Research institutes and advisory services want to carry sensors and tools through vineyards and orchards without a tractor. They need a four-wheel-drive robot chassis with a flat load platform and an instrument rack. A specialist maker will sell it through farm-machinery dealers, who repair it in plain workshops and hold few spares.

One person drives it by radio handset, or a laboratory computer drives it over CAN through an M12 A-coded plug. It works in rain, mud and grass, and turns round between posts at the row's end. It must hold on a slope without power and have a stop button within reach from outside. On the steepest ground the load is stowed low, with its centre within 100 mm of the platform.

The rack holds a 368 × 218 mm monitor, a 436 × 128 mm keyboard used standing, a small computer and a camera. A 10 kg power station, 190 × 320 × 278 mm, travels with them. Users move instruments about with hand tools, and they lean on the rack.

| Target or limit | Value |
|---|---|
| Yearly volume | 100 |
| Payload, rack and instruments included | 250 kg |
| Speed | 1.1 m/s |
| Shift on one battery, a quarter of it driving on the level | 8 h |
| Supply, to suit stocked chargers | 48 V |
| Slope, fully laden | 15° |
| Length × width × height with rack | at most 1,100 × 800 × 1,300 mm |
| Clearance under the body | at least 120 mm |
| Clear circle needed to turn round | at most 1,400 mm |
| Mass with rack and instruments | at most 140 kg |
| Battery change, one person | at most 5 min |
| Push at the rack's top; forearms at the keyboard | 300 N; 150 N |
| Factory cost | at most €6,000 |

# The design

**What the ground asks of a wheel**

The chassis is budgeted at 93 kg, so 343 kg rolls when laden. Each wheel carries 841 N standing, and I take three times that, 2.5 kN, over bumps. The laden centre of mass lies about 475 mm up: 93 kg at about 240 mm and 250 kg at 560 mm.

On 15° the pull is 343 × 9.81 × sin 15° = 871 N. Rolling in grass, at 8% of the weight × cos 15°, adds 260 N. The downhill axle carries about 70% of the weight. If traction follows weight, each downhill wheel needs 1,131 × 0.70 × 0.165 / 2 = 65 N m.

**1. Turn by skidding, on wheels set in a square**

Front steering at 35° lock on this wheelbase sweeps about 3 m, against the 1.4 m allowed. Driving the two sides in opposite directions turns the machine about its middle. The tyres then sweep 1.20 m and the notched corners of the 1,000 × 640 mm deck 1.18 m, with no steering joints.

The price is scrub. With wheelbase and track both 640 mm and a grip of 0.7, each wheel needs 0.7 × 841 × 0.165 = 97 N m, all that this grip can pass on. A 480 mm wheelbase on a 579 mm track would need only 80 N m. But without payload, a push of 123 × 9.81 × 240 / 1,170 = 248 N at the rack's top would then lift two wheels, and 300 N is asked. The square also tips later, at atan(320/475) = 34° in place of 27°.

**2. Put each motor inside its wheel**

Two body motors with chains would need a case along each side. At 40 mm a case, the machine grows from 760 to 840 mm, past the 800 mm allowed, and the chains run in mud. Four identical motor wheels leave the body free, and a dealer stocks one wheel.

A 6 inch rim has room for a 135 mm outrunner motor, wound for 600 rpm and giving 9 N m rated and 14 N m peak. Driving directly, four of them pull 14 × 4 / 0.165 = 339 N, too little for the slope. Plain planets between a 30-tooth sun and a 102-tooth ring give 3.4:1, only 45 N m at peak. Stepped planets of 52 and 20 teeth give 52/30 × 102/20 = 8.84:1. At 95% efficiency that is 76 N m rated and 118 N m peak. The planets reach 136 mm across in a 138 mm bore.

**3. Stand the axle still and hold it from below**

A one-sided 25 mm axle lets the whole wheel drop away downward. Its 12 mm bore takes one 8 mm cable for phases, Hall board, thermistor and brake. The cable never flexes.

- **Bending.** The clamp starts 116 mm from the tyre's middle. At 2.5 kN the bored and flatted section sees about 231 MPa, so the axle is tempered 42CrMo4.
- **Torsion.** The neck behind the carrier's spline is 17.7 mm and takes 118 + 14 = 132 N m, or 121 MPa.
- **Clamp.** A flat on the axle bears on a saddle under the floor. A cap with four M10 bolts presses it home. The bolts thread into 10 mm doublers inside, so nobody opens the body to change a wheel.
- **Bearings.** A 6205 and a 6203 sit either side of the tyre's middle. Planets run on needle bearings.
- **Tyre.** The outer rim flange is a separate ring on six screws. The tyre slides off while the motor stays shut.

**4. Hold the slope without power**

An 8 N m permanent-magnet brake on the motor's rotor gives 71 N m at the wheel. Holding on 15° takes 50 N m at the downhill wheels. A brake on the wheel itself would need the full torque and more room.

The stop button has the drives ramp down, then cuts the current to contactor and brakes a second later, and the brakes close. A complete power loss brakes at once.

**5. Change the battery between the tyres**

Loading from above would mean clearing the deck. The tyres leave 310 mm between them, room for the pack and a hand on either side of it. The pack, 116 × 147 × 335 mm and 10.5 kg, slides in sideways on acetal guides to a blind-mate socket. A catch stops it 250 mm out, where a second grip is free. The door frame's keyed opening admits it one way only.

**6. Fold the body, keep the deck light**

The body is a 2 mm steel tub, 780 × 416 mm, with welded end walls. Tubes cross it above the axles and under the deck. At 100 a year, press tools would not pay back within the cost aim, so the sheet is laser-cut and folded.

The deck is 3 mm aluminium; in steel it would add about 11 kg. A spread 2,450 N is 0.0038 MPa; beyond the end tubes, a strip across the 416 mm between the long bearers then sees at most 0.75 × 0.0038 × 416² / 3² = 55 MPa. Once the rack is unbolted, the deck lifts off as one piece, because the leads of its lamps, panel and stop button unplug outside the body.

Two aluminium bulkheads flank the battery. Each carries a dual motor drive and passes on its heat.

**7. A rack that users can rearrange**

A welded frame fixes every instrument's place. Slotted 40 × 40 profile takes brackets anywhere and needs no jig. The 436 mm keyboard sets the 450 mm clear width, with the shelf at 850 mm. The rack stands on rails screwed through the deck into the long bearers.

**Making**

- Body sheet: S235, laser-cut, folded and welded where needed, then powder coated. Closed tubes get vent holes.
- Wheel shells and covers: cast A356. A shell from solid would start as about 6 kg of bar. Related seats are bored in one chucking.
- Sun, planets and pinions: turned, hobbed and case hardened 16MnCr5. The ring gear is broached 42CrMo4.
- Rotor hub and stator holder: turned and milled 6061.
- Rack: sawn, anodised 6063 profile with a routed plywood shelf.
- Sensor pads and panel housing: nylon powder printing, without tools.
- Bought: motors, brakes, tyres, bearings, seals, pack, drives, receiver, converter, contactor and switches.

**Assembly and service**

1. Weld and coat the body; set rivet nuts, sockets and battery guides.
2. Build each wheel on its axle: stator, brake shim, rotor, carrier, shell, covers, seal, tyre.
3. Bolt the wheels on from below, plug them in and fit the belly covers.
4. Equip the bulkheads on the bench, lower them in and screw through the sides.
5. Fit battery, door, gaskets and deck, then the rack.

**Check against the brief**

- Payload 250 kg: met for a spread load on even ground. Cornerwise on 15°, the lowest tyre carries 129 kg of its 180 kg. Rough ground, where one wheel may hang free, is to be tested. There the lowest tyre would carry 343 × (cos 15° / 2 + sin 15° × 475 / 905) = 212 kg, so it needs a higher rating or a pivoting axle.
- Speed: met if the laden tyre rolls on a radius of at least 155 mm, where 600 rpm / 8.84 gives 1.10 m/s. That radius is assumed and must be measured laden. A motor wound for 560 rpm would draw about 7% less current, but gives only 1.09 m/s even on an unsquashed tyre.
- 8 h: to be tested. 1,440 Wh allows 180 W on average; I estimate 150 W. Driving takes 269 N × 1.1 m/s = 296 W at the tyres and some 450 W from the pack, so driving without pause lasts about 3 h.
- 48 V: the pack's voltage is met. Whether stocked chargers suit its charging voltage and four-pole socket must be settled with the dealers.
- Slope: torque met, 65 of 76 N m straight up and 68 at worst when climbing slightly aslant. Deeper mud draws on the 118 N m peak. Without power the brakes hold 71 N m against 50. Heat is to be tested; the drive cuts back from 110 °C.
- Size: met, 1,000 × 760 × 1,176 mm of 1,100 × 800 × 1,300 mm.
- Clearance: met unladen, 142 mm under the belly screws. That leaves 22 mm for the tyres to squash under load, to be tested. The hub bosses beside the tyres stand at 133 mm. The laboratory's CAN lead, when plugged in, hangs lower behind the body and must be tied up.
- Turning circle: met on the level by the drawing, 1.20 m. It takes 97 N m a wheel, between rated and peak; that turn is to be tested. Turning laden on the slope is to be tested; its lowest wheel needs up to 0.7 × 129 × 9.81 × 0.165 = 146 N m, so a motor that gives 146 N m at the wheel in place of 118 must be found.
- Mass: 126 kg by estimate, to be weighed.
- Battery change: to be timed.
- Driving: receiver and M12 A-coded CAN socket are fitted; a handset must still be added.
- Stop button: met, outside on the deck's left edge, 438 mm up.
- Power station: fits between the posts, 335 × 450 mm clear, but only a cord holds it; it needs a strap.
- Push at the rack's top: tipping met by calculation. Without payload it takes 126 × 9.81 × 320 / 1,170 = 338 N to lift two wheels, along the machine or across it; fully laden it takes 920 N. The 338 N, which rests on an estimated mass, and the bracket joints are to be tested.
- Forearms at the keyboard: the shelf sees about 9 MPa; its brackets are to be tested.
- Rain and mud: gaskets, O-rings and shaft seals are in place; to be tested.
- Cost: not costed against €6,000; the parts must be priced before release. Folded sheet, four alike wheels, stock profile and Hall latches in place of fine encoders serve it. The latches resolve 1.3 mm of travel.

Still open: there are no springs, so only the tyres follow rough ground. On power loss the brakes could slow a laden machine at 5.0 m/s² on the level, and its trailing wheels lift at 6.6. Downhill on 15° it is 2.5 against 3.8. Brakes of 10 N m would reach 3.7 there, too close to lifting, so these have 8. With 170 kg aboard in place of 250 it is 4.0 against 4.2, and rolling drag adds up to 0.8. On good grip the wheels can then lift, so weaker or staggered brakes must be worked out, and braking must be tested with part loads too. Steep slopes must therefore be taken at 0.5 m/s. The controller's limit for it isn't in the model yet, the buyer must be asked, and this needs testing first.

design.py (build123d, millimetres) builds the pieces and their assembly, and ends with product, the parts list, where each made piece names the folder of its shop programs. Its other words: bodies: what moves as one, the first standing still; joins: how the copies of a body hold; joints: a tree, each at 0 in the pose drawn; stops: copies that meet at the end of a range; couples: gears, screws, belts and cables; rolls: how it runs on the floor; cables: drawn only; order: each copy with the way it comes from, and how far; show: about six seconds of the product at work; along: threaded on before the wire is fixed; bends: pressed aside as the other moves; carries: the load of its use; yearly: how many are made in a year; spec: the ratings, loads, sizes and flows of such a product; drives: what moves each axis; tools: tool points with their payload. Part 1 of 4:

FILE: design.py
"""Four-wheel skid-steer field chassis with geared hub motors, carrying a research rack."""

import math

from build123d import *


# ---- Chassis. The keyboard end, +x, is the rear.
DECK_L, DECK_W, DECK_Z, DECK_T, DECK_EDGE = 1000, 640, 460, 3, 20
WIDTH, WHEELBASE = 760, 640
TYRE_D, TYRE_W = 330, 120  # 13 x 5.00-6
TRACK, AXLE_Z = WIDTH - TYRE_W, TYRE_D / 2
BODY_L, BODY_W, FLOOR_Z, SHEET = 780, 416, 185, 2
GASKET_T, RIVET_NUT_D, RIVET_NUT_HEAD = 2, 9, 1.5  # the M6 rivet nuts' heads limit the gasket's squeeze
FRAME_Z = DECK_Z - DECK_T - RIVET_NUT_HEAD
FLOOR_TOP, INSIDE_W = FLOOR_Z + SHEET, BODY_W - 2 * SHEET
BEARER_L, BEARER_W, BEARER_H, BEARER_WALL = 880, 80, 20, 1.5
BEARER_Y = (BODY_W + BEARER_W) / 2
CROSS_BEARER_X = [k * (BODY_L / 2 - SHEET - BEARER_H / 2) for k in (-1, 0, 1)]
MEMBER_W, MEMBER_H, MEMBER_WALL, VENT_D = 30, 40, 2, 4  # axle crossmember
DECK_SCREW_X, DECK_SCREW_Y = [k * 115 for k in range(-2, 3)], 278
RAIL_SCREW_X, END_SCREW_Y = [-270, -120, 120, 270], [-140, 0, 140]
BEACON_X, BEACON_Y, BEACON_D, BEACON_BASE_H, BEACON_H = 468, 285, 55, 26, 68
LENS_THREAD, LENS_THREAD_TOP = 45, BEACON_BASE_H + 6  # the lens screws on to its base
STOP_Z, STOP_HOLE, STOP_TAB_W, STOP_TAB_DROP = 438, 16.2, 40, 16
CLEAR = {3: 3.4, 4: 4.5, 5: 5.5, 6: 6.6, 8: 9, 10: 11}  # clearance holes
CLINCH = {4: (5.4, 7.9), 5: (6.4, 8.7)}  # self-clinching nuts: shank, body

# ---- Axle mounts
CLAMP_W, CLAMP_L, CLAMP_Y, CAP_H, CAP_GAP = 70, 60, 174, 28, 0.5
BOLT_DX, BOLT_DY, BOLT_HOLE, BOLT_SINK_D, BOLT_SINK = 22, 17, 10.5, 18, 10.5
AXLE_FLAT, DOUBLER_T, DOUBLER_L = 10, 10, 58
CAP_TOP = AXLE_FLAT - CAP_GAP
CAP_BOTTOM = CAP_TOP - CAP_H
BELLY_T, BELLY_HALF, BELLY_ANGLE, BELLY_SIDE, BELLY_L, BELLY_BEND = 1.5, 42, 55, 44, 408, 2
MOTOR_SOCKET_X, MOTOR_SOCKET_Y, MOTOR_SOCKET_IN, MOTOR_PLUG_OUT, DRAIN_AT = 285, 38, 16, 30, (-150, 0)

DOOR_W, DOOR_Z0, DOOR_Z1, DOOR_GAP, DOOR_LIP, DOOR_FRAME = 142, 206, 394, 1, 5.5, 15
DOOR_GASKET_T, DOOR_GASKET_W, FRAME_DEEP = 3, 4, 3 * SHEET  # the spacer leaves the foam 2 of its 3 mm
LOCK_Z, LOCK_WINDOW, PACK_GAP = 373, 68, 1.5
HINGE_L, HINGE_LEAF, HINGE_T, HINGE_KNUCKLE, HINGE_Z = 100, 16, 1.2, 5, DOOR_Z0 - DOOR_GAP / 2
WALL_HINGE_HOLES, DOOR_HINGE_HOLES = [(x, HINGE_Z - 7.5) for x in (-40, 0, 40)], [(x, HINGE_Z + 11.5) for x in (-20, 20)]
BATTERY_W, BATTERY_H, BATTERY_L, BATTERY_Z, BATTERY_Y = 116, 147, 335, 214, 168
RUNNER_Z, RUNNER, RIB_Z, RIB, HANDLE_OUT = 222, 6, 343, 4, 36.5  # the door's foam bumper presses the pack home by its handle
CATCH_X, CATCH_W, CATCH_T, CATCH_ROOM, CATCH_TRAVEL, CATCH_SCREW_Y = 44, 12, 0.8, 9, 250, 63
BATTERY_TOP, CATCH_Y = BATTERY_Z + BATTERY_H, CATCH_TRAVEL + FRAME_DEEP - BODY_W / 2 - BATTERY_Y
GUIDE_W, GUIDE_H, GUIDE_L, GUIDE_Y, GUIDE_PLAY, GUIDE_SCREW_Y = 20, 48, 356, -22, 0.5, [-140, 0, 140]
GUIDE_FLARE, GUIDE_FLARE_L = 4, 20
GUIDE_X = BATTERY_W / 2 + GUIDE_PLAY + GUIDE_W / 2
SOCKET_L, SOCKET_W, SOCKET_H, SOCKET_SCREW_X, PLUG_Z = 76, 32, 66, 26, 232
SOCKET_Y, POLE_X, POLE_D, POLE_L, CONTACT = BATTERY_Y + SOCKET_W / 2, 12, 5.7, 13, 8
NOSE_W, NOSE_H, NOSE_L, POLE_SUNK = 44, 16, 20, 5
CONTACT_Y = BATTERY_Y + NOSE_L + 1.5 + CONTACT / 2
SIDE_SCREW_X, SIDE_SCREW_Z = 137, (300, 330)
BULKHEAD_X, BULKHEAD_T, BULKHEAD_Z0, BULKHEAD_Z1, BULKHEAD_FLANGE = 119, 3, 190, 430, 29
BULKHEAD_W, FOOT_U, FOOT_W = INSIDE_W - 1, 150, 40

# ---- Electrics on the bulkheads: (across, height) of each unit and its screws
DRIVE_AT, DRIVE_HOLES = (0, 250), [(u, v) for u in (-70, 70) for v in (-35, 35)]
CONTACTOR_AT, CONTACTOR_HOLES = (140, 275), [(-32, 0), (32, 0)]
FUSE_AT, STOP_RELAY_AT, FUSE_HOLES = (140, 345), (140, 315), [(-36, 0), (36, 0)]
BRANCH_FUSES_AT = (-42, 313)  # on the battery bay's side: they are reached through the door, with the pack out
BUS_AT, BUS_HOLES = (-135, 245), [(-40, 0), (40, 0)]
CONVERTER_AT, CONVERTER_HOLES = (-135, 335), [(-46, 0), (46, 0)]
RECEIVER_AT, RECEIVER_HOLES = (0, 364), [(u, v) for u in (-80, 80) for v in (-60, 60)]
CONTROLLER_AT, CONTROLLER_HOLES = (0, 372), [(u, v) for u in (-65, 65) for v in (-40, 40)] + [(0, -26), (0, 26)]
CONTROLLER_L, CONTROLLER_W, BOARD_T, STANDOFF_L = 140, 90, 1.6, 10
CONTROLLER_PLUGS = {"supply": (-50, 36), "stop": (-32, 36), "receiver": (-12, 36), "front lamp": (6, 36), "panel": (24, 36), "rear lamp": (44, 36),
                    "buzzer": (-52, -36), "user bus": (-35, -36), "drives": (-13, -36), "battery": (8, -36), "start": (24, -36), "power": (40, -36), "coil": (54, -36)}
GROMMET_U, GROMMET_Z, GROMMET_D = 140, 400, 35
REAR_UNITS = [(DRIVE_AT, DRIVE_HOLES), (CONTACTOR_AT, CONTACTOR_HOLES), (FUSE_AT, FUSE_HOLES), (STOP_RELAY_AT, FUSE_HOLES), (BUS_AT, BUS_HOLES), (CONVERTER_AT, CONVERTER_HOLES)]
FRONT_UNITS, BAY_UNITS = [(DRIVE_AT, DRIVE_HOLES), (RECEIVER_AT, RECEIVER_HOLES)], [(BRANCH_FUSES_AT, FUSE_HOLES)]

# ---- Fittings in the end walls: (across, height)
OUTLETS, CHARGE_AT = [(-172, 247), (-150, 281), (-128, 247)], (128, 228)  # 12 V, 12 V and 24 V
CAN_AT, POWER_AT, START_AT, SWITCH_AT = (-47, 235), (169, 232), (169, 269), (120, 269)
BUZZER_AT, BUZZER_PITCH, BUZZER_NOSE = (-189, 315), 30, 14
AERIAL_AT, RELEASE_AT = (-120, 330), (60, 330)
# The leads of beacons, touch panel and stop button unplug outside the body, so that the deck lifts off
LEAD_SOCKET_Z, LAMP_SOCKET_U, STOP_SOCKET_X, STOP_SOCKET_Z, LEAD_SOCKET_IN, LEAD_PLUG_OUT = 412, 140, 45, 421, 14, 32

# ---- Wheel. z runs outward along the axle from the tyre's middle, and y points up.
BEAD_R, RIM_HALF, RIM_R, RIM_EDGE = 76, 44.5, 86, 52  # 6 x 3.5 inch rim
KNOBS, KNOB_H, KNOB_FILL, TYRE_WALL = 30, 6, 0.74, 5
RIM_FACE, RIM_BORE_R, DOME_R, DOME_Z, BOSS_R, BOSS_Z = 50, 58.5, 55, 55, 22, 60
COVER_SCREWS, COVER_SCREW_R = 6, 65
WHEEL_TURNS = {(-1, -1): 24, (1, -1): 6, (-1, 1): 0, (1, 1): 120}
COVER_R, COVER_SEAT, COVER_T = 71, 41, 4
AXLE_R, AXLE_BORE_R, AXLE_END, AXLE_BORE_END = 12.5, 6, -181.5, -44
AXLE_FLAT_END, RAMP_ANGLE = CLAMP_Y + CLAMP_L / 2 - TRACK / 2, 25
AXLE_FLAT_START = AXLE_FLAT_END - CLAMP_L - 0.4
COLLAR_R, COLLAR_Z, LEAD_Z, LEAD_HOLE = 16, -55, -49, 10
HOLDER_Z, HOLDER_FLOOR, HOLDER_HUB_Z, HOLDER_SEAT_R, HOLDER_HUB_R, HOLDER_POCKET_R = -43, -37, -23, 11, 17, 35.5
KEY, KEY_L, KEY_Z, KEY_DEPTH, KEYWAY_TOP = 6, 14, -33, 3.5, 13.8  # DIN 6885
STATOR_BORE_R, STATOR_FLAT, STATOR_R, STATOR_Z0, STATOR_Z1, SLOTS, POLES = 38, 37.3, 60, -34, 2, 27, 30
AIR_GAP, MAGNET_T, MAGNET_Z0, ROTOR_R, ROTOR_SEAT_R, ROTOR_WEB_Z, ROTOR_Z1 = 0.5, 3, -40, 67.5, 66, 10, 14  # the magnets reach on to within 2 of the Hall latches
MAGNET_FLANGE_R, MAGNET_FLANGE_T, MAGNET_SCREW_R = 58.5, 6, 61.5
BRAKE_R, BRAKE_FACE, BRAKE_SCREW_R, BRAKE_SCREW_TURN, BRAKE_LEAD_R, BRAKE_LEAD_TURN, BRAKE_GAP = 35, -20, 24, 15, 27, 225, 0.3
ARMATURE_BACK, BRAKE_SPRING_T, RIVET_R, RIVET_D, RIVET_L = -16, 0.5, 30, 4, 3
ROTOR_BEARING_Z, ROTOR_BOSS_R, ROTOR_SCREW_R, ROTOR_SCREW_Z, SHIM_T = -11, 26, 20.5, 5, 0.5
BRAKE_SHIM_T, BRAKE_SHIM_CHAMFER = 1.5, 0.4  # either way round, its bore clears the R0.4 fillet at the axle's shoulder
SUN_SEAT_Z, SUN_SEAT_R, SUN_BORE_R, SLEEVE_R = 4, 13.5, 11.25, 11
MODULE, SUN_TEETH, PLANET_TEETH, PINION_TEETH, BACKLASH = 1, 30, 52, 20, 0.08  # stepped planets on a fixed carrier
RING_TEETH = SUN_TEETH + PLANET_TEETH + PINION_TEETH
RATIO, PLANET_R = PLANET_TEETH / SUN_TEETH * RING_TEETH / PINION_TEETH, MODULE * (SUN_TEETH + PLANET_TEETH) / 2  # 8.84
MOTOR_RATED, MOTOR_PEAK, GEAR_EFFICIENCY = 9, 14, 0.95  # N m at the rotor
GEAR_Z0, GEAR_Z1, PINION_Z0, PINION_Z1, RING_Z0, RING_Z1, RING_R = 15, 22, 18, 35.8, 23, 35, 57.5
PINION_SHANK_R, PLANET_BORE_R, PLANET_GROOVE_R, PLANET_TIMING = 10.25, 9.5, 10.4, 180 / PLANET_TEETH  # the pinion's teeth, turned down, are the planet's spline
WASHER_R, WASHER_T, WASHER_PLAY, PLANET_RECESS_R = 10.5, 1, 0.2, 11.5  # AS0821
NEEDLE_BEARING_BORE, NEEDLE_BEARING_OD, NEEDLE_BEARING_L, NEEDLE_BEARING_NEEDLE, NEEDLE_BEARING_N, NEEDLE_BEARING_WALL = 8, 12, 8, 1.5, 15, 0.5  # HK0808
NEEDLE_R, PIN_D = NEEDLE_BEARING_OD / 2, NEEDLE_BEARING_BORE
CARRIER_R, CARRIER_Z0, CARRIER_Z1, CARRIER_HUB_R, CARRIER_HUB_Z, CARRIER_DISH_R, CARRIER_HOLE_R, CARRIER_HOLE_D = 49, 36, 47, 15, 24, 26.5, 38, 16
SPLINE_MODULE, SPLINE_TEETH, SPLINE_ANGLE, SPLINE_PLAY, NECK_R, NECK_L, NECK_FILLET = 0.5, 38, 25, 0.01, 8.85, 12, 1.5  # involute spline 20 x 0.5
OUTER_BEARING_Z, OUTER_BEARING_W, INNER_BEARING_Z, INNER_BOSS_Z, END_PLAY = 41, 12, -70, -79, 0.1
SHELL_BORE_R, SHELL_NECK_R, SHELL_END, INNER_SCREW_R, INNER_FACE, INNER_BOSS_R = 69, 55.5, -54.5, 80.5, -59, 32
OUTER_RING_Z, INNER_RING_Z, RING_GROOVE_W, RING_GROOVE_DEPTH = 38.5, -51.5, 2.65, 1.5
VALVE_R, VALVE_D, VALVE_Z, VALVE_WAY, BEAD_W = 65, 8, 30.5, 10, 8  # the black-capped valve stands between two rim screws
HALL_R0, HALL_R1, HALL_SPAN, HALL_SCREW_R, HALL_SCREW_TURN, HALL_SENSOR_R, HALL_PITCH, HALL_PLUG_R, THERMISTOR_PLUG_Y = 26, 64.5, 30, 31, 20, 61.5, 16, 46, 14
# On a radius. KNURL_PRESS is for steel in or on aluminium, where the seat is knurled against heat and frost.
# The axle stands still, so each ball bearing's outer ring is pressed in (SEAT, N7, with retaining compound) and its inner ring slides on (SLIDE, g6).
PRESS, KNURL_PRESS, SEAT, SLIDE, SLIP = 0.015, 0.04, 0.005, 0.007, 0.025
PILOT = 0.05  # play on a radius of the covers' spigots and of the rim ring's pilot
POTTING_L = 20

# ---- Rack of 40 x 40 profile, slot 8
PROFILE, SLOT, LIP, SLOT_DEPTH, SLOT_ROOM = 40, 8.2, 4.5, 12.2, 20.5
RAIL_L, RAIL_H, RACK_L, RACK_W, RACK_Z, SHELF_Z, MID_RAIL_Z = 810, 20, 750, 530, 1170, 850, 856
RAIL_Z, RAIL_SINK_D = DECK_Z + RAIL_H, 11
RACK_Y, POST_X, CROSSBAR_L, SIDE_RAIL_L = (RACK_W - PROFILE) / 2, (RACK_L - PROFILE) / 2, RACK_W - 2 * PROFILE, RACK_L / 2 - PROFILE
MID_POST_X = PROFILE / 2
LOW_BAR_Z, FRONT_BAR_Z, MONITOR_BAR_Z = 605, 950, 985
BRACKET, BRACKET_W, BRACKET_T, BRACKET_HOLE = 38, 28, 6, 22
SHELF_T, CLEAT, CLEAT_T, CLEAT_L, CLEAT_PITCH, SHELF_SCREW_IN = 6, 25, 5, 260, 200, 15
SHELF_X = PROFILE + (RACK_L / 2 - 2 * PROFILE) / 2

# ---- Equipment on deck and rack
PANEL_X, PANEL_Y, PANEL_W, PANEL_H, PANEL_DEEP, PANEL_TILT, PANEL_WALL = 468, 20, 132, 97, 52, 14, 3
WINDOW_W, WINDOW_H, SCREEN_UP, PANEL_SCREW_IN, PANEL_SCREW_Y = 98, 58, 50, 36, 54
SCREEN_W, SCREEN_H, SCREEN_IN = 105.5, 67.2, 2  # a 4.3 inch module, behind the window
MONITOR_W, MONITOR_H, MONITOR_T, MONITOR_Y, MONITOR_Z, TIE_Y = 368, 218, 10, -20, 941, [-172, -10, 113]
PAD_T, SENSOR_PAD_L, SENSOR_PAD_PITCH, SENSOR_SCREW_PITCH = 6, 160, 142, 45
COMPUTER_X, COMPUTER_Y, COMPUTER = -187, -219, (112, 92, 68)
COMPUTER_PAD, COMPUTER_PAD_PITCH = (168, 104), 140
STATION_X, STATION_Y, STATION = -100, 0, (190, 320, 278)
KEYBOARD_X, KEYBOARD_Y, KEYBOARD = 155, -2, (128, 436, 10)

UP = (Align.CENTER, Align.CENTER, Align.MIN)
DOWN = (Align.CENTER, Align.CENTER, Align.MAX)
SIDES = (-1, 1)


# ======== Sketches that several pieces share

def polar(r, degrees):
    return r * math.cos(math.radians(degrees)), r * math.sin(math.radians(degrees))


def ring_of(r, count, first=0):
    return [polar(r, first + k * 360 / count) for k in range(count)]


def unit_holes(units):
    return [(u + du, v + dv) for (u, v), holes in units for du, dv in holes]


def outline(*corners, plane=Plane.XZ):
    """A polygon, by default the half section of a turned piece. A third number chamfers that corner or, if negative, rounds it."""
    with BuildSketch(plane) as shape:
        with BuildLine():
            Polyline(*[c[:2] for c in corners], close=True)
        make_face()
        for x, y, edge in [c for c in corners if len(c) == 3]:
            corner = shape.vertices().sort_by_distance((x, y, 0))[0]
            chamfer(corner, edge) if edge > 0 else fillet(corner, -edge)
    return shape.sketch


def gear_outline(teeth, addendum=1, dedendum=1.25, thinner=BACKLASH, z=0, module=MODULE, angle=20):
    """Involute teeth, one centred on +x."""
    pitch_r = module * teeth / 2
    base_r, tip_r, root_r = pitch_r * math.cos(math.radians(angle)), pitch_r + addendum * module, pitch_r - dedendum * module
    start_r = max(base_r, root_r)

    def half(r):
        involute = lambda a: math.tan(a) - a
        return math.degrees((math.pi * module / 2 - thinner) / (2 * pitch_r) + involute(math.radians(angle)) - involute(math.acos(min(base_r / r, 1))))

    with BuildSketch(Plane.XY.offset(z)) as gear:
        with BuildLine():
            for at in [k * 360 / teeth for k in range(teeth)]:
                for side in SIDES:
                    ThreePointArc(*[polar(r, at + side * half(r)) for r in (start_r, (start_r + tip_r) / 2, tip_r)])
                    if start_r > root_r:
                        Line(polar(root_r, at + side * half(root_r)), polar(start_r, at + side * half(start_r)))
                ThreePointArc(*[polar(tip_r, at + k * half(tip_r)) for k in (-1, 0, 1)])
                ThreePointArc(*[polar(root_r, at + a) for a in (half(root_r), 180 / teeth, 360 / teeth - half(root_r))])
        make_face()
    return gear.sketch


def t_slot():
    """The slot 8 groove, in a face that lies on y = 0 and looks to +y."""
    half = [(SLOT / 2, 0), (SLOT / 2, -LIP), (SLOT_ROOM / 2, -LIP), (SLOT_ROOM / 2, -8.2), (SLOT_ROOM / 2 - 4, -SLOT_DEPTH)]
    return outline(*half, *[(-x, y) for x, y in reversed(half)], plane=Plane.XY)


def profile_section():
    with BuildSketch() as section:
        RectangleRounded(PROFILE, PROFILE, 4)
        for turn in range(0, 360, 90):
            add(Rot(0, 0, turn) * Pos(0, PROFILE / 2) * t_slot(), mode=Mode.SUBTRACT)
        Circle(3.4, mode=Mode.SUBTRACT)  # core for M8
        with GridLocations(30, 30, 2, 2):
            RectangleRounded(6, 6, 2, mode=Mode.SUBTRACT)
    return section.sketch


def rail_section():
    with BuildSketch() as section:
        with Locations((0, RAIL_H / 2)):
            RectangleRounded(PROFILE, RAIL_H, 2)
            with GridLocations(30.4, 0, 2, 1):
                RectangleRounded(5.6, RAIL_H - 5, 2, mode=Mode.SUBTRACT)
        add(Pos(0, RAIL_H) * t_slot(), mode=Mode.SUBTRACT)
    return section.sketch


def tube_section(w, h, wall):
    with BuildSketch(Plane.XZ) as section:
        RectangleRounded(w, h, 2 * wall)
        RectangleRounded(w - 2 * wall, h - 2 * wall, wall, mode=Mode.SUBTRACT)
    return section.sketch


def channel_section(width, base, tips, t, plane):
    """A U of sheet, bent at one thickness: its back lies at base, and its legs end at tips."""
    w, way = width / 2, math.copysign(1, tips - base)
    return outline((-w, tips), (-w, base, -2 * t), (w, base, -2 * t), (w, tips), (w - t, tips), (w - t, base + way * t, -t), (t - w, base + way * t, -t), (t - w, tips), plane=plane)


# ======== Body

BOLTS = [(x * BOLT_DX, y * BOLT_DY) for x in SIDES for y in SIDES]
CORNERS = [(x, y) for x in SIDES for y in SIDES]
FLOOR_HOLES = ([(x * WHEELBASE / 2 + dx, y * CLAMP_Y + dy, CLEAR[10]) for x, y in CORNERS for dx, dy in BOLTS]
               + [(x * MOTOR_SOCKET_X, y * MOTOR_SOCKET_Y, 16.2) for x, y in CORNERS] + [(*DRAIN_AT, 12.2)]
               + [(x * GUIDE_X, GUIDE_Y + y, CLEAR[5]) for x in SIDES for y in GUIDE_SCREW_Y]
               + [(x * SOCKET_SCREW_X, SOCKET_Y, CLEAR[4]) for x in SIDES])
SIDE_HOLES = [(x * SIDE_SCREW_X, z, CLEAR[5]) for x in SIDES for z in SIDE_SCREW_Z]
DOOR_Z, DOOR_H = (DOOR_Z0 + DOOR_Z1) / 2, DOOR_Z1 - DOOR_Z0


def near_wall_cuts():
    with BuildSketch() as cuts:
        with Locations((0, DOOR_Z)):
            RectangleRounded(DOOR_W + 2 * DOOR_GAP, DOOR_H + 2 * DOOR_GAP, 4)
        with Locations((STOP_SOCKET_X, STOP_SOCKET_Z)):
            Circle(6.1)
        with Locations(*WALL_HINGE_HOLES):
            Circle(CLEAR[4] / 2)
    return cuts.sketch


def make_tub():
    with BuildPart() as tub:
        extrude(channel_section(BODY_W, FLOOR_Z, FRAME_Z, SHEET, Plane.YZ), BODY_L / 2, both=True)
        with BuildSketch(Plane.XY.offset(FLOOR_Z)):
            for x, y, d in FLOOR_HOLES:
                with Locations((x, y)):
                    Circle(d / 2)
        extrude(amount=SHEET, mode=Mode.SUBTRACT)
        with BuildSketch(Plane.XZ):
            for x, z, d in SIDE_HOLES:
                with Locations((x, z)):
                    Circle(d / 2)
        extrude(amount=BODY_W, both=True, mode=Mode.SUBTRACT)
        with BuildSketch(Plane.XZ):
            add(near_wall_cuts())
        extrude(amount=BODY_W, mode=Mode.SUBTRACT)
    return tub.part


def end_wall(holes):
    w = INSIDE_W / 2
    with BuildPart() as wall:
        extrude(outline((-w, FRAME_Z), (-w, FLOOR_TOP, -SHEET), (w, FLOOR_TOP, -SHEET), (w, FRAME_Z), plane=Plane.XY), SHEET, dir=(0, 0, 1))
        for (u, z), d in holes:
            with Locations((u, z)):
                Hole(d / 2)
    return wall.part


BUZZER_SCREWS = [(BUZZER_AT[0], BUZZER_AT[1] + k * BUZZER_PITCH / 2) for k in SIDES]


def make_rear_wall():
    return end_wall([*[(at, 17.2) for at in (*OUTLETS, CHARGE_AT)], (CAN_AT, 16.2), (POWER_AT, 19.2), (START_AT, 19.2), (SWITCH_AT, 22.3), (BUZZER_AT, BUZZER_NOSE + 0.5),
                     *[(at, CLEAR[4]) for at in BUZZER_SCREWS], ((LAMP_SOCKET_U, LEAD_SOCKET_Z), 12.2), ((PANEL_Y, LEAD_SOCKET_Z), 12.2)])


def make_front_wall():
    return end_wall([((LAMP_SOCKET_U, LEAD_SOCKET_Z), 12.2), (AERIAL_AT, 12.2), (RELEASE_AT, 12.2)])


def bolt_plate(l, t, hole):
    with BuildPart() as plate:
        with BuildSketch():
            RectangleRounded(CLAMP_W, l, 4)
            with Locations(*BOLTS):
                Circle(hole / 2, mode=Mode.SUBTRACT)
        extrude(amount=t)
    return plate.part


def make_doubler():
    """Tapped M10, so that a wheel is bolted on and off from below."""
    return bolt_plate(DOUBLER_L, DOUBLER_T, 10)


def make_saddle():
    return bolt_plate(CLAMP_L, FLOOR_Z - AXLE_Z - AXLE_FLAT, CLEAR[10])


CAP_TAP_DEPTH, CAP_DRILL_DEPTH = 11, 14


def make_clamp_cap():
    """Its bore takes the axle; the gap under the saddle lets the bolts press the axle's flat home."""
    with BuildPart() as cap:
        with Locations((0, 0, CAP_BOTTOM)):
            Box(CLAMP_W, CLAMP_L, CAP_H, align=UP)
        Cylinder(AXLE_R, CLAMP_L, rotation=(90, 0, 0), mode=Mode.SUBTRACT)
        mouth = [(0, CLAMP_L / 2), (0, CLAMP_L / 2 - 0.5), (AXLE_R, CLAMP_L / 2 - 0.5), (AXLE_R + 0.5, CLAMP_L / 2)]
        for side in SIDES:
            revolve(outline(*[(r, side * y) for r, y in mouth], plane=Plane.XY), Axis.Y, mode=Mode.SUBTRACT)
        with Locations(Location((0, 0, CAP_BOTTOM), (180, 0, 0))):
            with Locations(*BOLTS):
                CounterBoreHole(BOLT_HOLE / 2, BOLT_SINK_D / 2, BOLT_SINK)
            with Locations((-BOLT_DX, 0), (BOLT_DX, 0)):
                Hole(2.5, CAP_TAP_DEPTH)  # M5, for the belly cover
                Hole(2.1, CAP_DRILL_DEPTH)
    return cap.part


def vented_tube(w, h, wall):
    with BuildPart() as tube:
        extrude(tube_section(w, h, wall), INSIDE_W / 2, both=True)
        Cylinder(VENT_D / 2, h, align=DOWN, mode=Mode.SUBTRACT)  # vents the tube while it is welded
    return tube.part


def make_crossmember():
    return vented_tube(MEMBER_W, MEMBER_H, MEMBER_WALL)


def make_cross_bearer():
    return vented_tube(BEARER_H, BEARER_H, BEARER_WALL)


END_NUTS = [(0, y) for y in END_SCREW_Y]


def make_end_bearer():
    with BuildPart() as bearer:
        extrude(tube_section(BEARER_H, BEARER_H, BEARER_WALL), INSIDE_W / 2, both=True)
        with Locations(*END_NUTS):
            Cylinder(RIVET_NUT_D / 2, BEARER_H, align=UP, mode=Mode.SUBTRACT)
    return bearer.part


BEARER_NUTS = [(x, DECK_SCREW_Y - BEARER_Y) for x in DECK_SCREW_X] + [(x, RACK_Y - BEARER_Y) for x in RAIL_SCREW_X]


def make_long_bearer():
    with BuildPart() as bearer:
        extrude(Rot(0, 0, 90) * tube_section(BEARER_W, BEARER_H, BEARER_WALL), BEARER_L / 2, both=True)
        with Locations(*BEARER_NUTS):
            Cylinder(RIVET_NUT_D / 2, BEARER_H, align=UP, mode=Mode.SUBTRACT)
    return bearer.part


def make_long_gasket():
    with BuildPart() as gasket:
        with BuildSketch():
            RectangleRounded(BEARER_L, BEARER_W + 2 * SHEET, 1)
            with Locations(*BEARER_NUTS):
                Circle(7, mode=Mode.SUBTRACT)
        extrude(amount=GASKET_T)
    return gasket.part


def make_cross_gasket():
    with BuildPart() as gasket:
        with BuildSketch():
            RectangleRounded(BEARER_H + 2 * SHEET, INSIDE_W, 1)
        extrude(amount=GASKET_T)
    return gasket.part


def make_end_gasket():
    with BuildPart() as gasket:
        add(make_cross_gasket())
        with Locations(*END_NUTS):
            Hole(7)
    return gasket.part


def make_door_spacer():
    with BuildPart() as spacer:
        with BuildSketch():
            RectangleRounded(DOOR_W + 2 * DOOR_FRAME, DOOR_H + 2 * DOOR_FRAME, 4)
            RectangleRounded(DOOR_W + 2 * DOOR_GAP, DOOR_H + 2 * DOOR_GAP, 4, mode=Mode.SUBTRACT)
            with Locations(*[(x, z - DOOR_Z) for x, z in WALL_HINGE_HOLES]):
                Circle(CLEAR[4] / 2, mode=Mode.SUBTRACT)
        extrude(amount=SHEET)
    return spacer.part


def make_door_gasket():
    with BuildPart() as gasket:
        with BuildSketch():
            RectangleRounded(DOOR_W, DOOR_H, 3)
            RectangleRounded(DOOR_W - 2 * DOOR_GASKET_W, DOOR_H - 2 * DOOR_GASKET_W, 2, mode=Mode.SUBTRACT)
        extrude(amount=DOOR_GASKET_T)
    return gasket.part


def make_door_frame():
    """Its opening has the pack's outline, so the pack goes in one way only."""
    gap = 2 * PACK_GAP
    with BuildPart() as frame:
        with BuildSketch():
            RectangleRounded(DOOR_W + 2 * DOOR_FRAME, DOOR_H + 2 * DOOR_FRAME, 4)
            with Locations((0, BATTERY_Z + BATTERY_H / 2 - DOOR_Z)):
                RectangleRounded(BATTERY_W + gap, BATTERY_H + gap, 4, mode=Mode.SUBTRACT)
            with Locations((0, RUNNER_Z - DOOR_Z)):
                RectangleRounded(BATTERY_W + 2 * RUNNER + gap, RUNNER + gap, 1, mode=Mode.SUBTRACT)
            with Locations((BATTERY_W / 2, RIB_Z - DOOR_Z)):
                RectangleRounded(2 * RIB + gap, RUNNER + gap, 1, mode=Mode.SUBTRACT)
            RectangleRounded(LOCK_WINDOW, DOOR_H / 2 - DOOR_LIP, 2, align=(Align.CENTER, Align.MIN), mode=Mode.SUBTRACT)
            with Locations(*[(x, z - DOOR_Z) for x, z in WALL_HINGE_HOLES]):
                Circle(CLINCH[4][0] / 2, mode=Mode.SUBTRACT)
        extrude(amount=SHEET)
    return frame.part


def make_door():
    with BuildPart() as door:
        with BuildSketch():
            RectangleRounded(DOOR_W, DOOR_H, 3)
            with Locations(*[(x, z - DOOR_Z) for x, z in DOOR_HINGE_HOLES]):
                Circle(CLINCH[4][0] / 2, mode=Mode.SUBTRACT)
        extrude(amount=SHEET)
        with BuildSketch():
            with Locations((0, LOCK_Z - DOOR_Z)):
                Circle(9.6)
                Rectangle(16.2, 20, mode=Mode.INTERSECT)  # flats keep the lock's barrel from turning
        extrude(amount=SHEET, mode=Mode.SUBTRACT)
    return door.part


def make_belly_cover():
    """Its sloping sides form the body's lower ends. The inside of its bottom lies on z = 0."""
    run, rise = polar(BELLY_SIDE, BELLY_ANGLE)
    out_x, out_z = polar(BELLY_T, BELLY_ANGLE - 90)
    knee = BELLY_HALF + BELLY_T * math.tan(math.radians(BELLY_ANGLE / 2))
    half = [(BELLY_HALF, 0, -BELLY_BEND), (BELLY_HALF + run, rise), (BELLY_HALF + run + out_x, rise + out_z), (knee, -BELLY_T, -BELLY_BEND - BELLY_T)]
    with BuildPart() as cover:
        extrude(outline(*half, *[(-c[0], *c[1:]) for c in reversed(half)]), BELLY_L / 2, both=True)
        with GridLocations(2 * BOLT_DX, 2 * CLAMP_Y, 2, 2):
            Hole(CLEAR[5] / 2)
    return cover.part


GROOVE_W, GROOVE_DEPTH, GROOVE_Z, GUIDE_PILOT_D, GUIDE_PILOT = RUNNER + GUIDE_PLAY, RUNNER, RUNNER_Z - FLOOR_TOP + GUIDE_PLAY / 2, 3.7, 18


GUIDE_CHAMFER = 3


def make_battery_guide():
    """Both ends flare, so one piece serves left and right."""
    end, flank = GUIDE_L / 2, GROOVE_W / 2
    half = [(-end, flank + GUIDE_FLARE), (GUIDE_FLARE_L - end, flank), (end - GUIDE_FLARE_L, flank), (end, flank + GUIDE_FLARE)]
    with BuildPart() as guide:
        Box(GUIDE_W, GUIDE_L, GUIDE_H, align=UP)
        chamfer(guide.edges().filter_by(Axis.Z).group_by(Axis.X)[0], GUIDE_CHAMFER)
        extrude(outline(*[(y, GROOVE_Z + z) for y, z in half], *[(-y, GROOVE_Z - z) for y, z in half], plane=Plane.YZ.offset(-GUIDE_W / 2)), GROOVE_DEPTH, dir=(1, 0, 0), mode=Mode.SUBTRACT)
        with Locations(*[(0, y) for y in GUIDE_SCREW_Y]):
            Cylinder(GUIDE_PILOT_D / 2, GUIDE_PILOT, align=UP, mode=Mode.SUBTRACT)
    return guide.part


GROMMETS = [(k * GROMMET_U, GROMMET_Z) for k in SIDES]
STANDOFFS = unit_holes([(CONTROLLER_AT, CONTROLLER_HOLES)])
FLANGE_HOLES = [(z, SIDE_SCREW_X - BULKHEAD_X, CLINCH[5][0]) for z in SIDE_SCREW_Z]
REAR_BULKHEAD_HOLES = [*[(at, CLINCH[4][0]) for at in unit_holes(REAR_UNITS + BAY_UNITS)], *[(at, 4.2) for at in STANDOFFS], *[(at, GROMMET_D) for at in GROMMETS]]
FRONT_BULKHEAD_HOLES = [*[(at, CLINCH[4][0]) for at in unit_holes(FRONT_UNITS)], *[(at, GROMMET_D) for at in GROMMETS]]


def bulkhead_feet():
    with BuildSketch() as feet:
        with Locations(*[(k * FOOT_U, FLOOR_TOP) for k in SIDES]):
            Rectangle(FOOT_W, BULKHEAD_Z0 - FLOOR_TOP, align=(Align.CENTER, Align.MIN))
    return feet.sketch


def bulkhead(holes):
    """It drops in with play and stands on its feet; the side screws then draw the thin walls on to it. The face that carries the units lies on z = 0."""
    with BuildPart() as plate:
        extrude(channel_section(BULKHEAD_W, -BULKHEAD_T, BULKHEAD_FLANGE, BULKHEAD_T, Plane.XZ.offset(-BULKHEAD_Z0)), BULKHEAD_Z1 - BULKHEAD_Z0, dir=(0, 1, 0))
        extrude(bulkhead_feet(), -BULKHEAD_T)
        for at, d in holes:
            with Locations(at):
                Hole(d / 2)
        for y, z, d in FLANGE_HOLES:
            with Locations(Location((0, y, z), (0, 90, 0))):
                Hole(d / 2)
    return plate.part


def make_rear_bulkhead():
    return bulkhead(REAR_BULKHEAD_HOLES)


def make_front_bulkhead():
    return bulkhead(FRONT_BULKHEAD_HOLES)


def make_controller_board():
    with BuildPart() as board:
        with BuildSketch():
            RectangleRounded(CONTROLLER_L, CONTROLLER_W, 3)
            with Locations(*CONTROLLER_HOLES):
                Circle(1.6, mode=Mode.SUBTRACT)
        extrude(amount=BOARD_T)
    return board.part


BEACONS = [(k * BEACON_X, k * BEACON_Y) for k in SIDES]
DECK_SCREWS = [(x, k * DECK_SCREW_Y) for k in SIDES for x in DECK_SCREW_X] + [(x, y) for x in CROSS_BEARER_X[::2] for y in END_SCREW_Y]
RAIL_SCREWS = [(x, k * RACK_Y) for k in SIDES for x in RAIL_SCREW_X]
PANEL_SCREWS = [(PANEL_X - PANEL_SCREW_IN, PANEL_Y + k * PANEL_SCREW_Y) for k in SIDES]
PANEL_LEAD = (PANEL_X - PANEL_SCREW_IN, PANEL_Y)
DECK_HOLES = [*[(at, CLEAR[6]) for at in DECK_SCREWS + RAIL_SCREWS], *[(at, 12.2) for at in BEACONS], *[(at, CLEAR[5]) for at in PANEL_SCREWS], (PANEL_LEAD, 12.2)]
DECK_RELIEF = 2 * DECK_T + 1  # corner reliefs


def stop_tab():
    with BuildSketch() as tab:
        with Locations((0, STOP_Z - STOP_TAB_DROP)):
            RectangleRounded(STOP_TAB_W, STOP_TAB_DROP + 12, 6, align=(Align.CENTER, Align.MIN))
    return tab.sketch


def make_deck():
    with BuildPart() as deck:
        extrude(channel_section(DECK_W, DECK_Z, DECK_Z - DECK_EDGE, DECK_T, Plane.YZ), DECK_L / 2 - DECK_RELIEF, both=True)
        extrude(channel_section(DECK_L, DECK_Z, DECK_Z - DECK_EDGE, DECK_T, Plane.XZ), DECK_W / 2 - DECK_RELIEF, both=True)
        with BuildSketch(Plane.XZ.offset(DECK_W / 2 - DECK_T)):
            add(stop_tab())
        extrude(amount=DECK_T)
        with Locations(Location((0, -DECK_W / 2, STOP_Z), (90, 0, 0))):
            Hole(STOP_HOLE / 2, DECK_T)
        for (x, y), d in DECK_HOLES:
            with Locations((x, y, DECK_Z)):
                Hole(d / 2, DECK_T)
    return deck.part


# ======== Wheel

ROTOR_BEARING_END, SPLINE_END, AXLE_TIP = ROTOR_BEARING_Z + 14, OUTER_BEARING_Z - 2, OUTER_BEARING_Z + OUTER_BEARING_W
RAMP_END = AXLE_FLAT_END + (AXLE_R - AXLE_FLAT) / math.tan(math.radians(RAMP_ANGLE))


def axle_section(stock=0):
    """stock lies on the seal's track and the inboard bearing's seat, which are ground."""
    seat, shoulder = AXLE_R - SLIDE + stock, ROTOR_BEARING_Z - BRAKE_SHIM_T
    return outline((AXLE_BORE_R, AXLE_END, 0.5), (AXLE_R - SLIP, AXLE_END, 1), (AXLE_R - SLIP, INNER_BOSS_Z - 1), (seat, INNER_BOSS_Z - 0.5), (seat, COLLAR_Z),
                   (COLLAR_R, COLLAR_Z, 0.3), (COLLAR_R, HOLDER_Z, 0.3), (HOLDER_SEAT_R + PRESS, HOLDER_Z), (HOLDER_SEAT_R + PRESS, shoulder, 0.3),
                   (10 - SLIDE, shoulder), (10 - SLIDE, SPLINE_END, 0.5), (8.5 - SLIDE, SPLINE_END), (8.5 - SLIDE, AXLE_TIP, 0.5),
                   (0, AXLE_TIP), (0, AXLE_BORE_END + AXLE_BORE_R * math.tan(math.radians(20))), (AXLE_BORE_R, AXLE_BORE_END))


WASHER_Z = PINION_Z0 - WASHER_PLAY - WASHER_T
PLANET_CLIP_Z = WASHER_Z - 0.8
# Grooves: the radius of the floor, and where they begin and end
HOLDER_CLIP_GROOVE, PLANET_CLIP_GROOVE = (10.5, HOLDER_HUB_Z, HOLDER_HUB_Z + 1.3), (3.8, PLANET_CLIP_Z, PLANET_CLIP_Z + 0.9)  # DIN 471
OUTER_RING_GROOVE, INNER_RING_GROOVE = [(r - RING_GROOVE_DEPTH, z - RING_GROOVE_W / 2, z + RING_GROOVE_W / 2) for r, z in ((SHELL_NECK_R, OUTER_RING_Z), (SHELL_BORE_R, INNER_RING_Z))]


def groove(r, z0, z1):
    return outline((r, z0), (r + 2, z0), (r + 2, z1), (r, z1))


def spline_outline(z, inner=False):
    form = dict(addendum=1.2, dedendum=1, thinner=-SPLINE_PLAY) if inner else dict(addendum=1.1, thinner=SPLINE_PLAY)
    return gear_outline(SPLINE_TEETH, z=z, module=SPLINE_MODULE, angle=SPLINE_ANGLE, **form)


def make_axle():
    neck = CARRIER_HUB_Z - NECK_L
    with BuildPart() as axle:
        revolve(axle_section(), Axis.Z)
        revolve(groove(*HOLDER_CLIP_GROOVE), Axis.Z, mode=Mode.SUBTRACT)
        revolve(outline((NECK_R, neck, -NECK_FILLET), (AXLE_R, neck), (AXLE_R, CARRIER_HUB_Z), (NECK_R, CARRIER_HUB_Z, -NECK_FILLET)), Axis.Z, mode=Mode.SUBTRACT)  # the hob's run-out
        with BuildSketch(Plane.XY.offset(neck + NECK_L / 2)):  # the spline holds the planet carrier
            Circle(AXLE_R)
            add(spline_outline(0), mode=Mode.SUBTRACT)
        extrude(amount=OUTER_BEARING_Z - neck - NECK_L / 2, mode=Mode.SUBTRACT)
        # The flat passes the wheel's torque to the saddle. Its inner end hooks behind the saddle, and its ramp leads the seal's lip up.
        extrude(outline((AXLE_FLAT, AXLE_FLAT_START), (AXLE_R, AXLE_FLAT_START), (AXLE_R, RAMP_END), (AXLE_FLAT, AXLE_FLAT_END), plane=Plane.YZ), AXLE_R, both=True, mode=Mode.SUBTRACT)
        with BuildSketch(Plane.XZ.offset(KEY_DEPTH - HOLDER_SEAT_R)):
            with Locations((0, KEY_Z)):
                SlotOverall(KEY_L, KEY, rotation=90)
        extrude(amount=-KEY, mode=Mode.SUBTRACT)
        with Locations(Location((0, 0, LEAD_Z), (0, 90, 0))):  # the leads leave on the neutral axis
            Hole(LEAD_HOLE / 2)
    return axle.part


def holder_section():
    return outline((HOLDER_SEAT_R, HOLDER_Z, 0.8), (STATOR_BORE_R + 2, HOLDER_Z, 0.5), (STATOR_BORE_R + 2, STATOR_Z0), (STATOR_BORE_R + KNURL_PRESS, STATOR_Z0), (STATOR_BORE_R + KNURL_PRESS, STATOR_Z1, 0.8),
                   (HOLDER_POCKET_R, STATOR_Z1, 0.5), (HOLDER_POCKET_R, HOLDER_HUB_Z), (HOLDER_SEAT_R, HOLDER_HUB_Z, 0.5))


BRAKE_SCREWS, BRAKE_LEAD = ring_of(BRAKE_SCREW_R, 3, BRAKE_SCREW_TURN), polar(BRAKE_LEAD_R, BRAKE_LEAD_TURN)
HALL_SCREWS = [polar(HALL_SCREW_R, 180 + k * HALL_SCREW_TURN) for k in SIDES]
BRAKE_LEAD_D = 8


def make_stator_holder():
    """Keyed to the axle between collar and circlip; the stator's seat is knurled, and its flat clocks the teeth to the Hall board."""
    with BuildPart() as holder:
        revolve(holder_section(), Axis.Z)
        with Locations((STATOR_FLAT - SLIP, 0, STATOR_Z0)):
            Box(4, STATOR_BORE_R, STATOR_Z1 - STATOR_Z0, align=(Align.MIN, Align.CENTER, Align.MIN), mode=Mode.SUBTRACT)
        with BuildSketch(Plane.XY.offset(HOLDER_FLOOR)):  # room for the brake
            Circle(HOLDER_POCKET_R)
            Circle(HOLDER_HUB_R, mode=Mode.SUBTRACT)
        extrude(amount=HOLDER_HUB_Z - HOLDER_FLOOR, mode=Mode.SUBTRACT)
        with BuildSketch(Plane.XY.offset(HOLDER_Z)):
            Rectangle(KEY, KEYWAY_TOP, align=(Align.CENTER, Align.MIN))
            with Locations(*BRAKE_SCREWS):
                Circle(CLEAR[4] / 2)
            with Locations(*HALL_SCREWS):
                Circle(1.5)  # M3
            with Locations(BRAKE_LEAD):
                Circle(BRAKE_LEAD_D / 2)
        extrude(amount=HOLDER_HUB_Z - HOLDER_Z, mode=Mode.SUBTRACT)
    return holder.part


def make_hall_board():
    with BuildPart() as board:
        with BuildSketch():
            with BuildLine():
                for r in (HALL_R0, HALL_R1):
                    CenterArc((0, 0), r, 180 - HALL_SPAN, 2 * HALL_SPAN)
                for k in SIDES:
                    Line(polar(HALL_R0, 180 + k * HALL_SPAN), polar(HALL_R1, 180 + k * HALL_SPAN))
            make_face()
            with Locations(*HALL_SCREWS):
                Circle(1.6, mode=Mode.SUBTRACT)
        extrude(amount=BOARD_T)
    return board.part


def rotor_hub_section():
    return outline((16 - SEAT, ROTOR_BEARING_Z, 0.5), (ROTOR_BOSS_R - SLIP, ROTOR_BEARING_Z, 0.5), (ROTOR_BOSS_R - SLIP, ROTOR_WEB_Z, -1.2), (ROTOR_SEAT_R - SLIP, ROTOR_WEB_Z, 0.5), (ROTOR_SEAT_R - SLIP, ROTOR_Z1, 0.3),
                   (SUN_SEAT_R, ROTOR_Z1, 0.5), (SUN_SEAT_R, SUN_SEAT_Z), (14.5, SUN_SEAT_Z), (14.5, ROTOR_BEARING_END), (16 - SEAT, ROTOR_BEARING_END))


ROTOR_SCREWS, MAGNET_SCREWS, MAGNET_SINK_D = ring_of(ROTOR_SCREW_R, 3, 60), ring_of(MAGNET_SCREW_R, 6, 30), 6.8


def make_rotor_hub():
    """Its closed web keeps the gears' grease from the brake. Its rim pilots the magnet ring, and its boss the brake's flange."""
    with BuildPart() as hub:
        revolve(rotor_hub_section(), Axis.Z)
        with Locations((0, 0, ROTOR_Z1)):
            with Locations(*ROTOR_SCREWS):
                CounterBoreHole(CLEAR[4] / 2, 4, ROTOR_Z1 - ROTOR_SCREW_Z)
            with Locations(*MAGNET_SCREWS):
                CounterSinkHole(CLEAR[3] / 2, MAGNET_SINK_D / 2, counter_sink_angle=90)
    return hub.part


def sleeve_section():
    return outline((10 + SLIP, ROTOR_BEARING_END + SHIM_T, 0.3), (SLEEVE_R, ROTOR_BEARING_END + SHIM_T), (SLEEVE_R, CARRIER_HUB_Z), (10 + SLIP, CARRIER_HUB_Z))


def make_sleeve():
    """It lies inside the sun, between the rotor's bearings and the carrier."""
    with BuildPart() as sleeve:
        revolve(sleeve_section(), Axis.Z)
    return sleeve.part


def tip_radius(teeth):
    return MODULE * (teeth + 2) / 2


def sun_section():
    return outline((SUN_BORE_R, SUN_SEAT_Z), (SUN_SEAT_R + KNURL_PRESS, SUN_SEAT_Z, 0.5), (SUN_SEAT_R + KNURL_PRESS, ROTOR_Z1), (tip_radius(SUN_TEETH), ROTOR_Z1),
                   (tip_radius(SUN_TEETH), GEAR_Z1 + 0.5, 0.4), (SUN_BORE_R, GEAR_Z1 + 0.5))


def make_sun():
    """Its shank is knurled and pressed into the rotor hub."""
    with BuildPart() as sun:
        extrude(gear_outline(SUN_TEETH, addendum=1, z=SUN_SEAT_Z), GEAR_Z1 + 1 - SUN_SEAT_Z, dir=(0, 0, 1))
        revolve(sun_section(), Axis.Z, mode=Mode.INTERSECT)
    return sun.part


PLANET_FLOOR = PINION_Z0 + WASHER_PLAY


def planet_section():
    """Recessed for the thrust washer and its circlip."""
    return outline((PLANET_BORE_R, PLANET_FLOOR), (PLANET_RECESS_R, PLANET_FLOOR, -0.5), (PLANET_RECESS_R, GEAR_Z0, 0.3), (tip_radius(PLANET_TEETH), GEAR_Z0), (tip_radius(PLANET_TEETH), GEAR_Z1),
                   (PLANET_BORE_R, GEAR_Z1, 0.3))


def planet_spline():
    """It centres on the flanks of the pinion's teeth; their backlash is its play."""
    return Rot(0, 0, -PLANET_TIMING) * gear_outline(PINION_TEETH, addendum=PLANET_GROOVE_R / MODULE - PINION_TEETH / 2, dedendum=PINION_TEETH / 2 - PLANET_BORE_R / MODULE, thinner=0, z=GEAR_Z0)


def make_planet():
    """It meshes with the sun, and drives its pinion by a spline. Retaining compound fills the spline's play, and cures in a jig that centres and times their teeth."""
    with BuildPart() as planet:
        extrude(gear_outline(PLANET_TEETH, z=GEAR_Z0), GEAR_Z1 - GEAR_Z0, dir=(0, 0, 1))
        revolve(planet_section(), Axis.Z, mode=Mode.INTERSECT)
        extrude(planet_spline(), GEAR_Z1 - GEAR_Z0, dir=(0, 0, 1), mode=Mode.SUBTRACT)
    return planet.part


def pinion_section(stock=0):
    bore = NEEDLE_R - SEAT - stock
    return outline((bore, PINION_Z0, 0.3 + stock), (PINION_SHANK_R, PINION_Z0, 0.3), (PINION_SHANK_R, GEAR_Z1), (tip_radius(PINION_TEETH), GEAR_Z1), (tip_radius(PINION_TEETH), PINION_Z1, 0.4),
                   (bore, PINION_Z1, 0.3 + stock))


def make_pinion():
    """It meshes with the ring gear, and runs on two needle bearings. The planet lies between the step in its teeth and the thrust washer."""
    with BuildPart() as pinion:
        extrude(gear_outline(PINION_TEETH, z=PINION_Z0), PINION_Z1 - PINION_Z0, dir=(0, 0, 1))
        revolve(pinion_section(), Axis.Z, mode=Mode.INTERSECT)
    return pinion.part


def ring_section():
    bore = MODULE * (RING_TEETH - 2) / 2
    return outline((bore, RING_Z0), (RING_R + KNURL_PRESS, RING_Z0, 0.3), (RING_R + KNURL_PRESS, RING_Z1, 0.5), (bore, RING_Z1))


def ring_gaps():
    return gear_outline(RING_TEETH, addendum=1.25, dedendum=1, thinner=-BACKLASH, z=RING_Z0)


def make_ring_gear():
    """Knurled outside and pressed into the shell."""
    with BuildPart() as ring:
        revolve(ring_section(), Axis.Z)
        extrude(ring_gaps(), RING_Z1 - RING_Z0, dir=(0, 0, 1), mode=Mode.SUBTRACT)
    return ring.part


SPLINE_BORE_R, CARRIER_NOSE_R, DISH_FLOOR = SPLINE_MODULE * (SPLINE_TEETH - 2) / 2, 12, OUTER_BEARING_Z - 1.5

def carrier_section():
    """Dished, to make room for the outboard bearing. Its nose bears on that bearing's inner ring."""
    web = CARRIER_Z0 - 3
    return outline((SPLINE_BORE_R, CARRIER_HUB_Z, 0.5), (CARRIER_HUB_R, CARRIER_HUB_Z, 0.5), (CARRIER_HUB_R, web, -2), (CARRIER_DISH_R - 1, web), (CARRIER_DISH_R + 2, CARRIER_Z0), (CARRIER_R, CARRIER_Z0, 0.5),
                   (CARRIER_R, CARRIER_Z1, 0.5), (CARRIER_DISH_R, CARRIER_Z1, 0.5), (CARRIER_DISH_R, DISH_FLOOR), (CARRIER_NOSE_R, DISH_FLOOR), (CARRIER_NOSE_R, OUTER_BEARING_Z), (SPLINE_BORE_R, OUTER_BEARING_Z))


PLANET_TURNS = (0, 120, 240)
PLANET_PINS, CARRIER_HOLES = [polar(PLANET_R, a) for a in PLANET_TURNS], [polar(CARRIER_HOLE_R, a + k) for a in PLANET_TURNS for k in (40, 80)]


def make_carrier():
    with BuildPart() as carrier:
        revolve(carrier_section(), Axis.Z)
        extrude(spline_outline(CARRIER_HUB_Z, inner=True), OUTER_BEARING_Z - CARRIER_HUB_Z, dir=(0, 0, 1), mode=Mode.SUBTRACT)
        with Locations((0, 0, CARRIER_Z1)):
            with Locations(*CARRIER_HOLES):
                Hole(CARRIER_HOLE_D / 2)
            with Locations(*PLANET_PINS):
                CounterSinkHole(PIN_D / 2, PIN_D / 2 + 0.5, counter_sink_angle=90)
    return carrier.part


def pin_section(stock=0):
    r, tip = PIN_D / 2 + stock, PLANET_CLIP_Z - 1
    return outline((0, tip), (r, tip, 0.3 + stock), (r, CARRIER_Z0), (r + PRESS, CARRIER_Z0 + 0.5), (r + PRESS, CARRIER_Z1), (5.5, CARRIER_Z1), (5.5, CARRIER_Z1 + 1.5, 0.3), (0, CARRIER_Z1 + 1.5))


def make_planet_pin():
    """Pressed into the carrier up to its head. The needles run on it."""
    with BuildPart() as pin:
        revolve(pin_section(), Axis.Z)
        revolve(groove(*PLANET_CLIP_GROOVE), Axis.Z, mode=Mode.SUBTRACT)
    return pin.part


def shell_section():
    """Motor housing, rim barrel and inner flange."""
    return outline((SHELL_BORE_R, SHELL_END, 0.8), (RIM_R, SHELL_END, 0.5), (RIM_R, -RIM_HALF, -2), (BEAD_R, -RIM_HALF, -1.5), (BEAD_R, COVER_SEAT, 0.8),
                   (SHELL_NECK_R, COVER_SEAT, 0.8), (SHELL_NECK_R, RING_Z1, 0.3), (RING_R, RING_Z1), (RING_R, RING_Z0, 0.8), (SHELL_BORE_R, RING_Z0))


RIM_SCREWS, OUTER_SCREWS, INNER_SCREWS = ring_of(COVER_SCREW_R, COVER_SCREWS, 90), ring_of(COVER_SCREW_R, 3, 60), ring_of(INNER_SCREW_R, COVER_SCREWS, 90)
SHELL_TAPS, TAP_RUN_OUT = [(RIM_SCREWS, 6, 5, 12.5), (OUTER_SCREWS, 4, 3.3, 9.5)], 1.5  # places, thread, tap drill, depth
SINK_D = 9  # for ISO 10642 M4


def valve_way(z):
    with BuildSketch(Plane.XY.offset(z)) as way:
        with Locations((VALVE_R + 8, 0)):
            SlotCenterToCenter(16, VALVE_WAY)
    return way.sketch


def make_shell():
    with BuildPart() as shell:
        revolve(shell_section(), Axis.Z)
        for screws, d, core, depth in SHELL_TAPS:
            with Locations(*[(x, y, COVER_SEAT) for x, y in screws]):
                Cylinder(d / 2, depth, align=DOWN, mode=Mode.SUBTRACT)
                Cylinder(core / 2, depth + TAP_RUN_OUT, align=DOWN, mode=Mode.SUBTRACT)
        with Locations(*INNER_SCREWS):
            Hole(2.5)  # M5
        extrude(valve_way(VALVE_Z - VALVE_WAY / 2), RIM_HALF, mode=Mode.SUBTRACT)
    return shell.part


def rim_ring_section():
    skirt, seat = COVER_SEAT + 0.3, COVER_SEAT + COVER_T
    return outline((RIM_BORE_R, seat), (COVER_R, seat), (COVER_R, skirt, 0.5), (BEAD_R, skirt, 0.5), (BEAD_R, RIM_HALF, -1.5), (RIM_R, RIM_HALF, -3), (RIM_R, RIM_EDGE, -1.5),
                   (RIM_R - 4, RIM_EDGE), (RIM_R - 10, RIM_FACE), (RIM_BORE_R, RIM_FACE, 0.5))


def make_rim_ring():
    """The rim's outer flange. With the air let out and its six screws undone, tyre and tube slide off outward, and the motor stays shut and on the chassis."""
    with BuildPart() as ring:
        revolve(rim_ring_section(), Axis.Z)
        with Locations(*RIM_SCREWS):
            Hole(CLEAR[6] / 2)
        with Locations((VALVE_R, 0)):
            Hole(VALVE_WAY / 2)
    return ring.part


SPIGOT_BORE_R, OUTER_RECESS_R, PINION_RELIEF = 51, 17, 2


def outer_cover_section():
    face, spigot, seat = COVER_SEAT + COVER_T, OUTER_RING_Z - 3, AXLE_TIP + END_PLAY
    return outline((SPIGOT_BORE_R, spigot, PINION_RELIEF), (SHELL_NECK_R - PILOT, spigot, 0.6), (SHELL_NECK_R - PILOT, COVER_SEAT), (COVER_R - PILOT, COVER_SEAT), (COVER_R - PILOT, face, 0.6), (DOME_R + 3, face), (DOME_R + 3, RIM_FACE),
                   (DOME_R - 1, DOME_Z, -3), (BOSS_R + 1, DOME_Z, -1.5), (BOSS_R - 1, BOSS_Z, -2), (10, BOSS_Z), (8, BOSS_Z - 2), (0, BOSS_Z - 2),
                   (0, seat + 1), (OUTER_RECESS_R, seat + 1), (OUTER_RECESS_R, seat), (20 - SEAT, seat), (20 - SEAT, OUTER_BEARING_Z, 0.5),
                   (BOSS_R + 3, OUTER_BEARING_Z), (BOSS_R + 4, RIM_FACE, -3), (SPIGOT_BORE_R - 0.5, RIM_FACE, -2))


def make_outer_cover():
    with BuildPart() as cover:
        revolve(outer_cover_section(), Axis.Z)
        revolve(groove(*OUTER_RING_GROOVE), Axis.Z, mode=Mode.SUBTRACT)
        with Locations(*RIM_SCREWS):
            Hole(CLEAR[6] / 2)
        with Locations(*[(x, y, COVER_SEAT + COVER_T) for x, y in OUTER_SCREWS]):
            CounterSinkHole(CLEAR[4] / 2, SINK_D / 2, counter_sink_angle=90)
        extrude(valve_way(COVER_SEAT), COVER_T, mode=Mode.SUBTRACT)
    return cover.part


def inner_cover_section():
    """The seal is pressed in last, from outside, over a fitting sleeve, until it is flush."""
    spigot = INNER_RING_Z + 3
    return outline((20, INNER_BOSS_Z, 0.7), (INNER_BOSS_R, INNER_BOSS_Z, 1), (INNER_BOSS_R, INNER_FACE, -3), (RIM_R, INNER_FACE, -1.5), (RIM_R, SHELL_END, 0.5),
                   (SHELL_BORE_R - PILOT, SHELL_END), (SHELL_BORE_R - PILOT, spigot, 0.6), (SHELL_BORE_R - 4.5, spigot), (SHELL_BORE_R - 4.5, COLLAR_Z + 3), (SHELL_BORE_R - 7.5, COLLAR_Z),
                   (26 - SEAT, COLLAR_Z, 0.5), (26 - SEAT, INNER_BEARING_Z), (20, INNER_BEARING_Z, 1))


def make_inner_cover():
    with BuildPart() as cover:
        revolve(inner_cover_section(), Axis.Z)
        revolve(groove(*INNER_RING_GROOVE), Axis.Z, mode=Mode.SUBTRACT)
        with Locations(*INNER_SCREWS):
            Hole(CLEAR[5] / 2)
    return cover.part
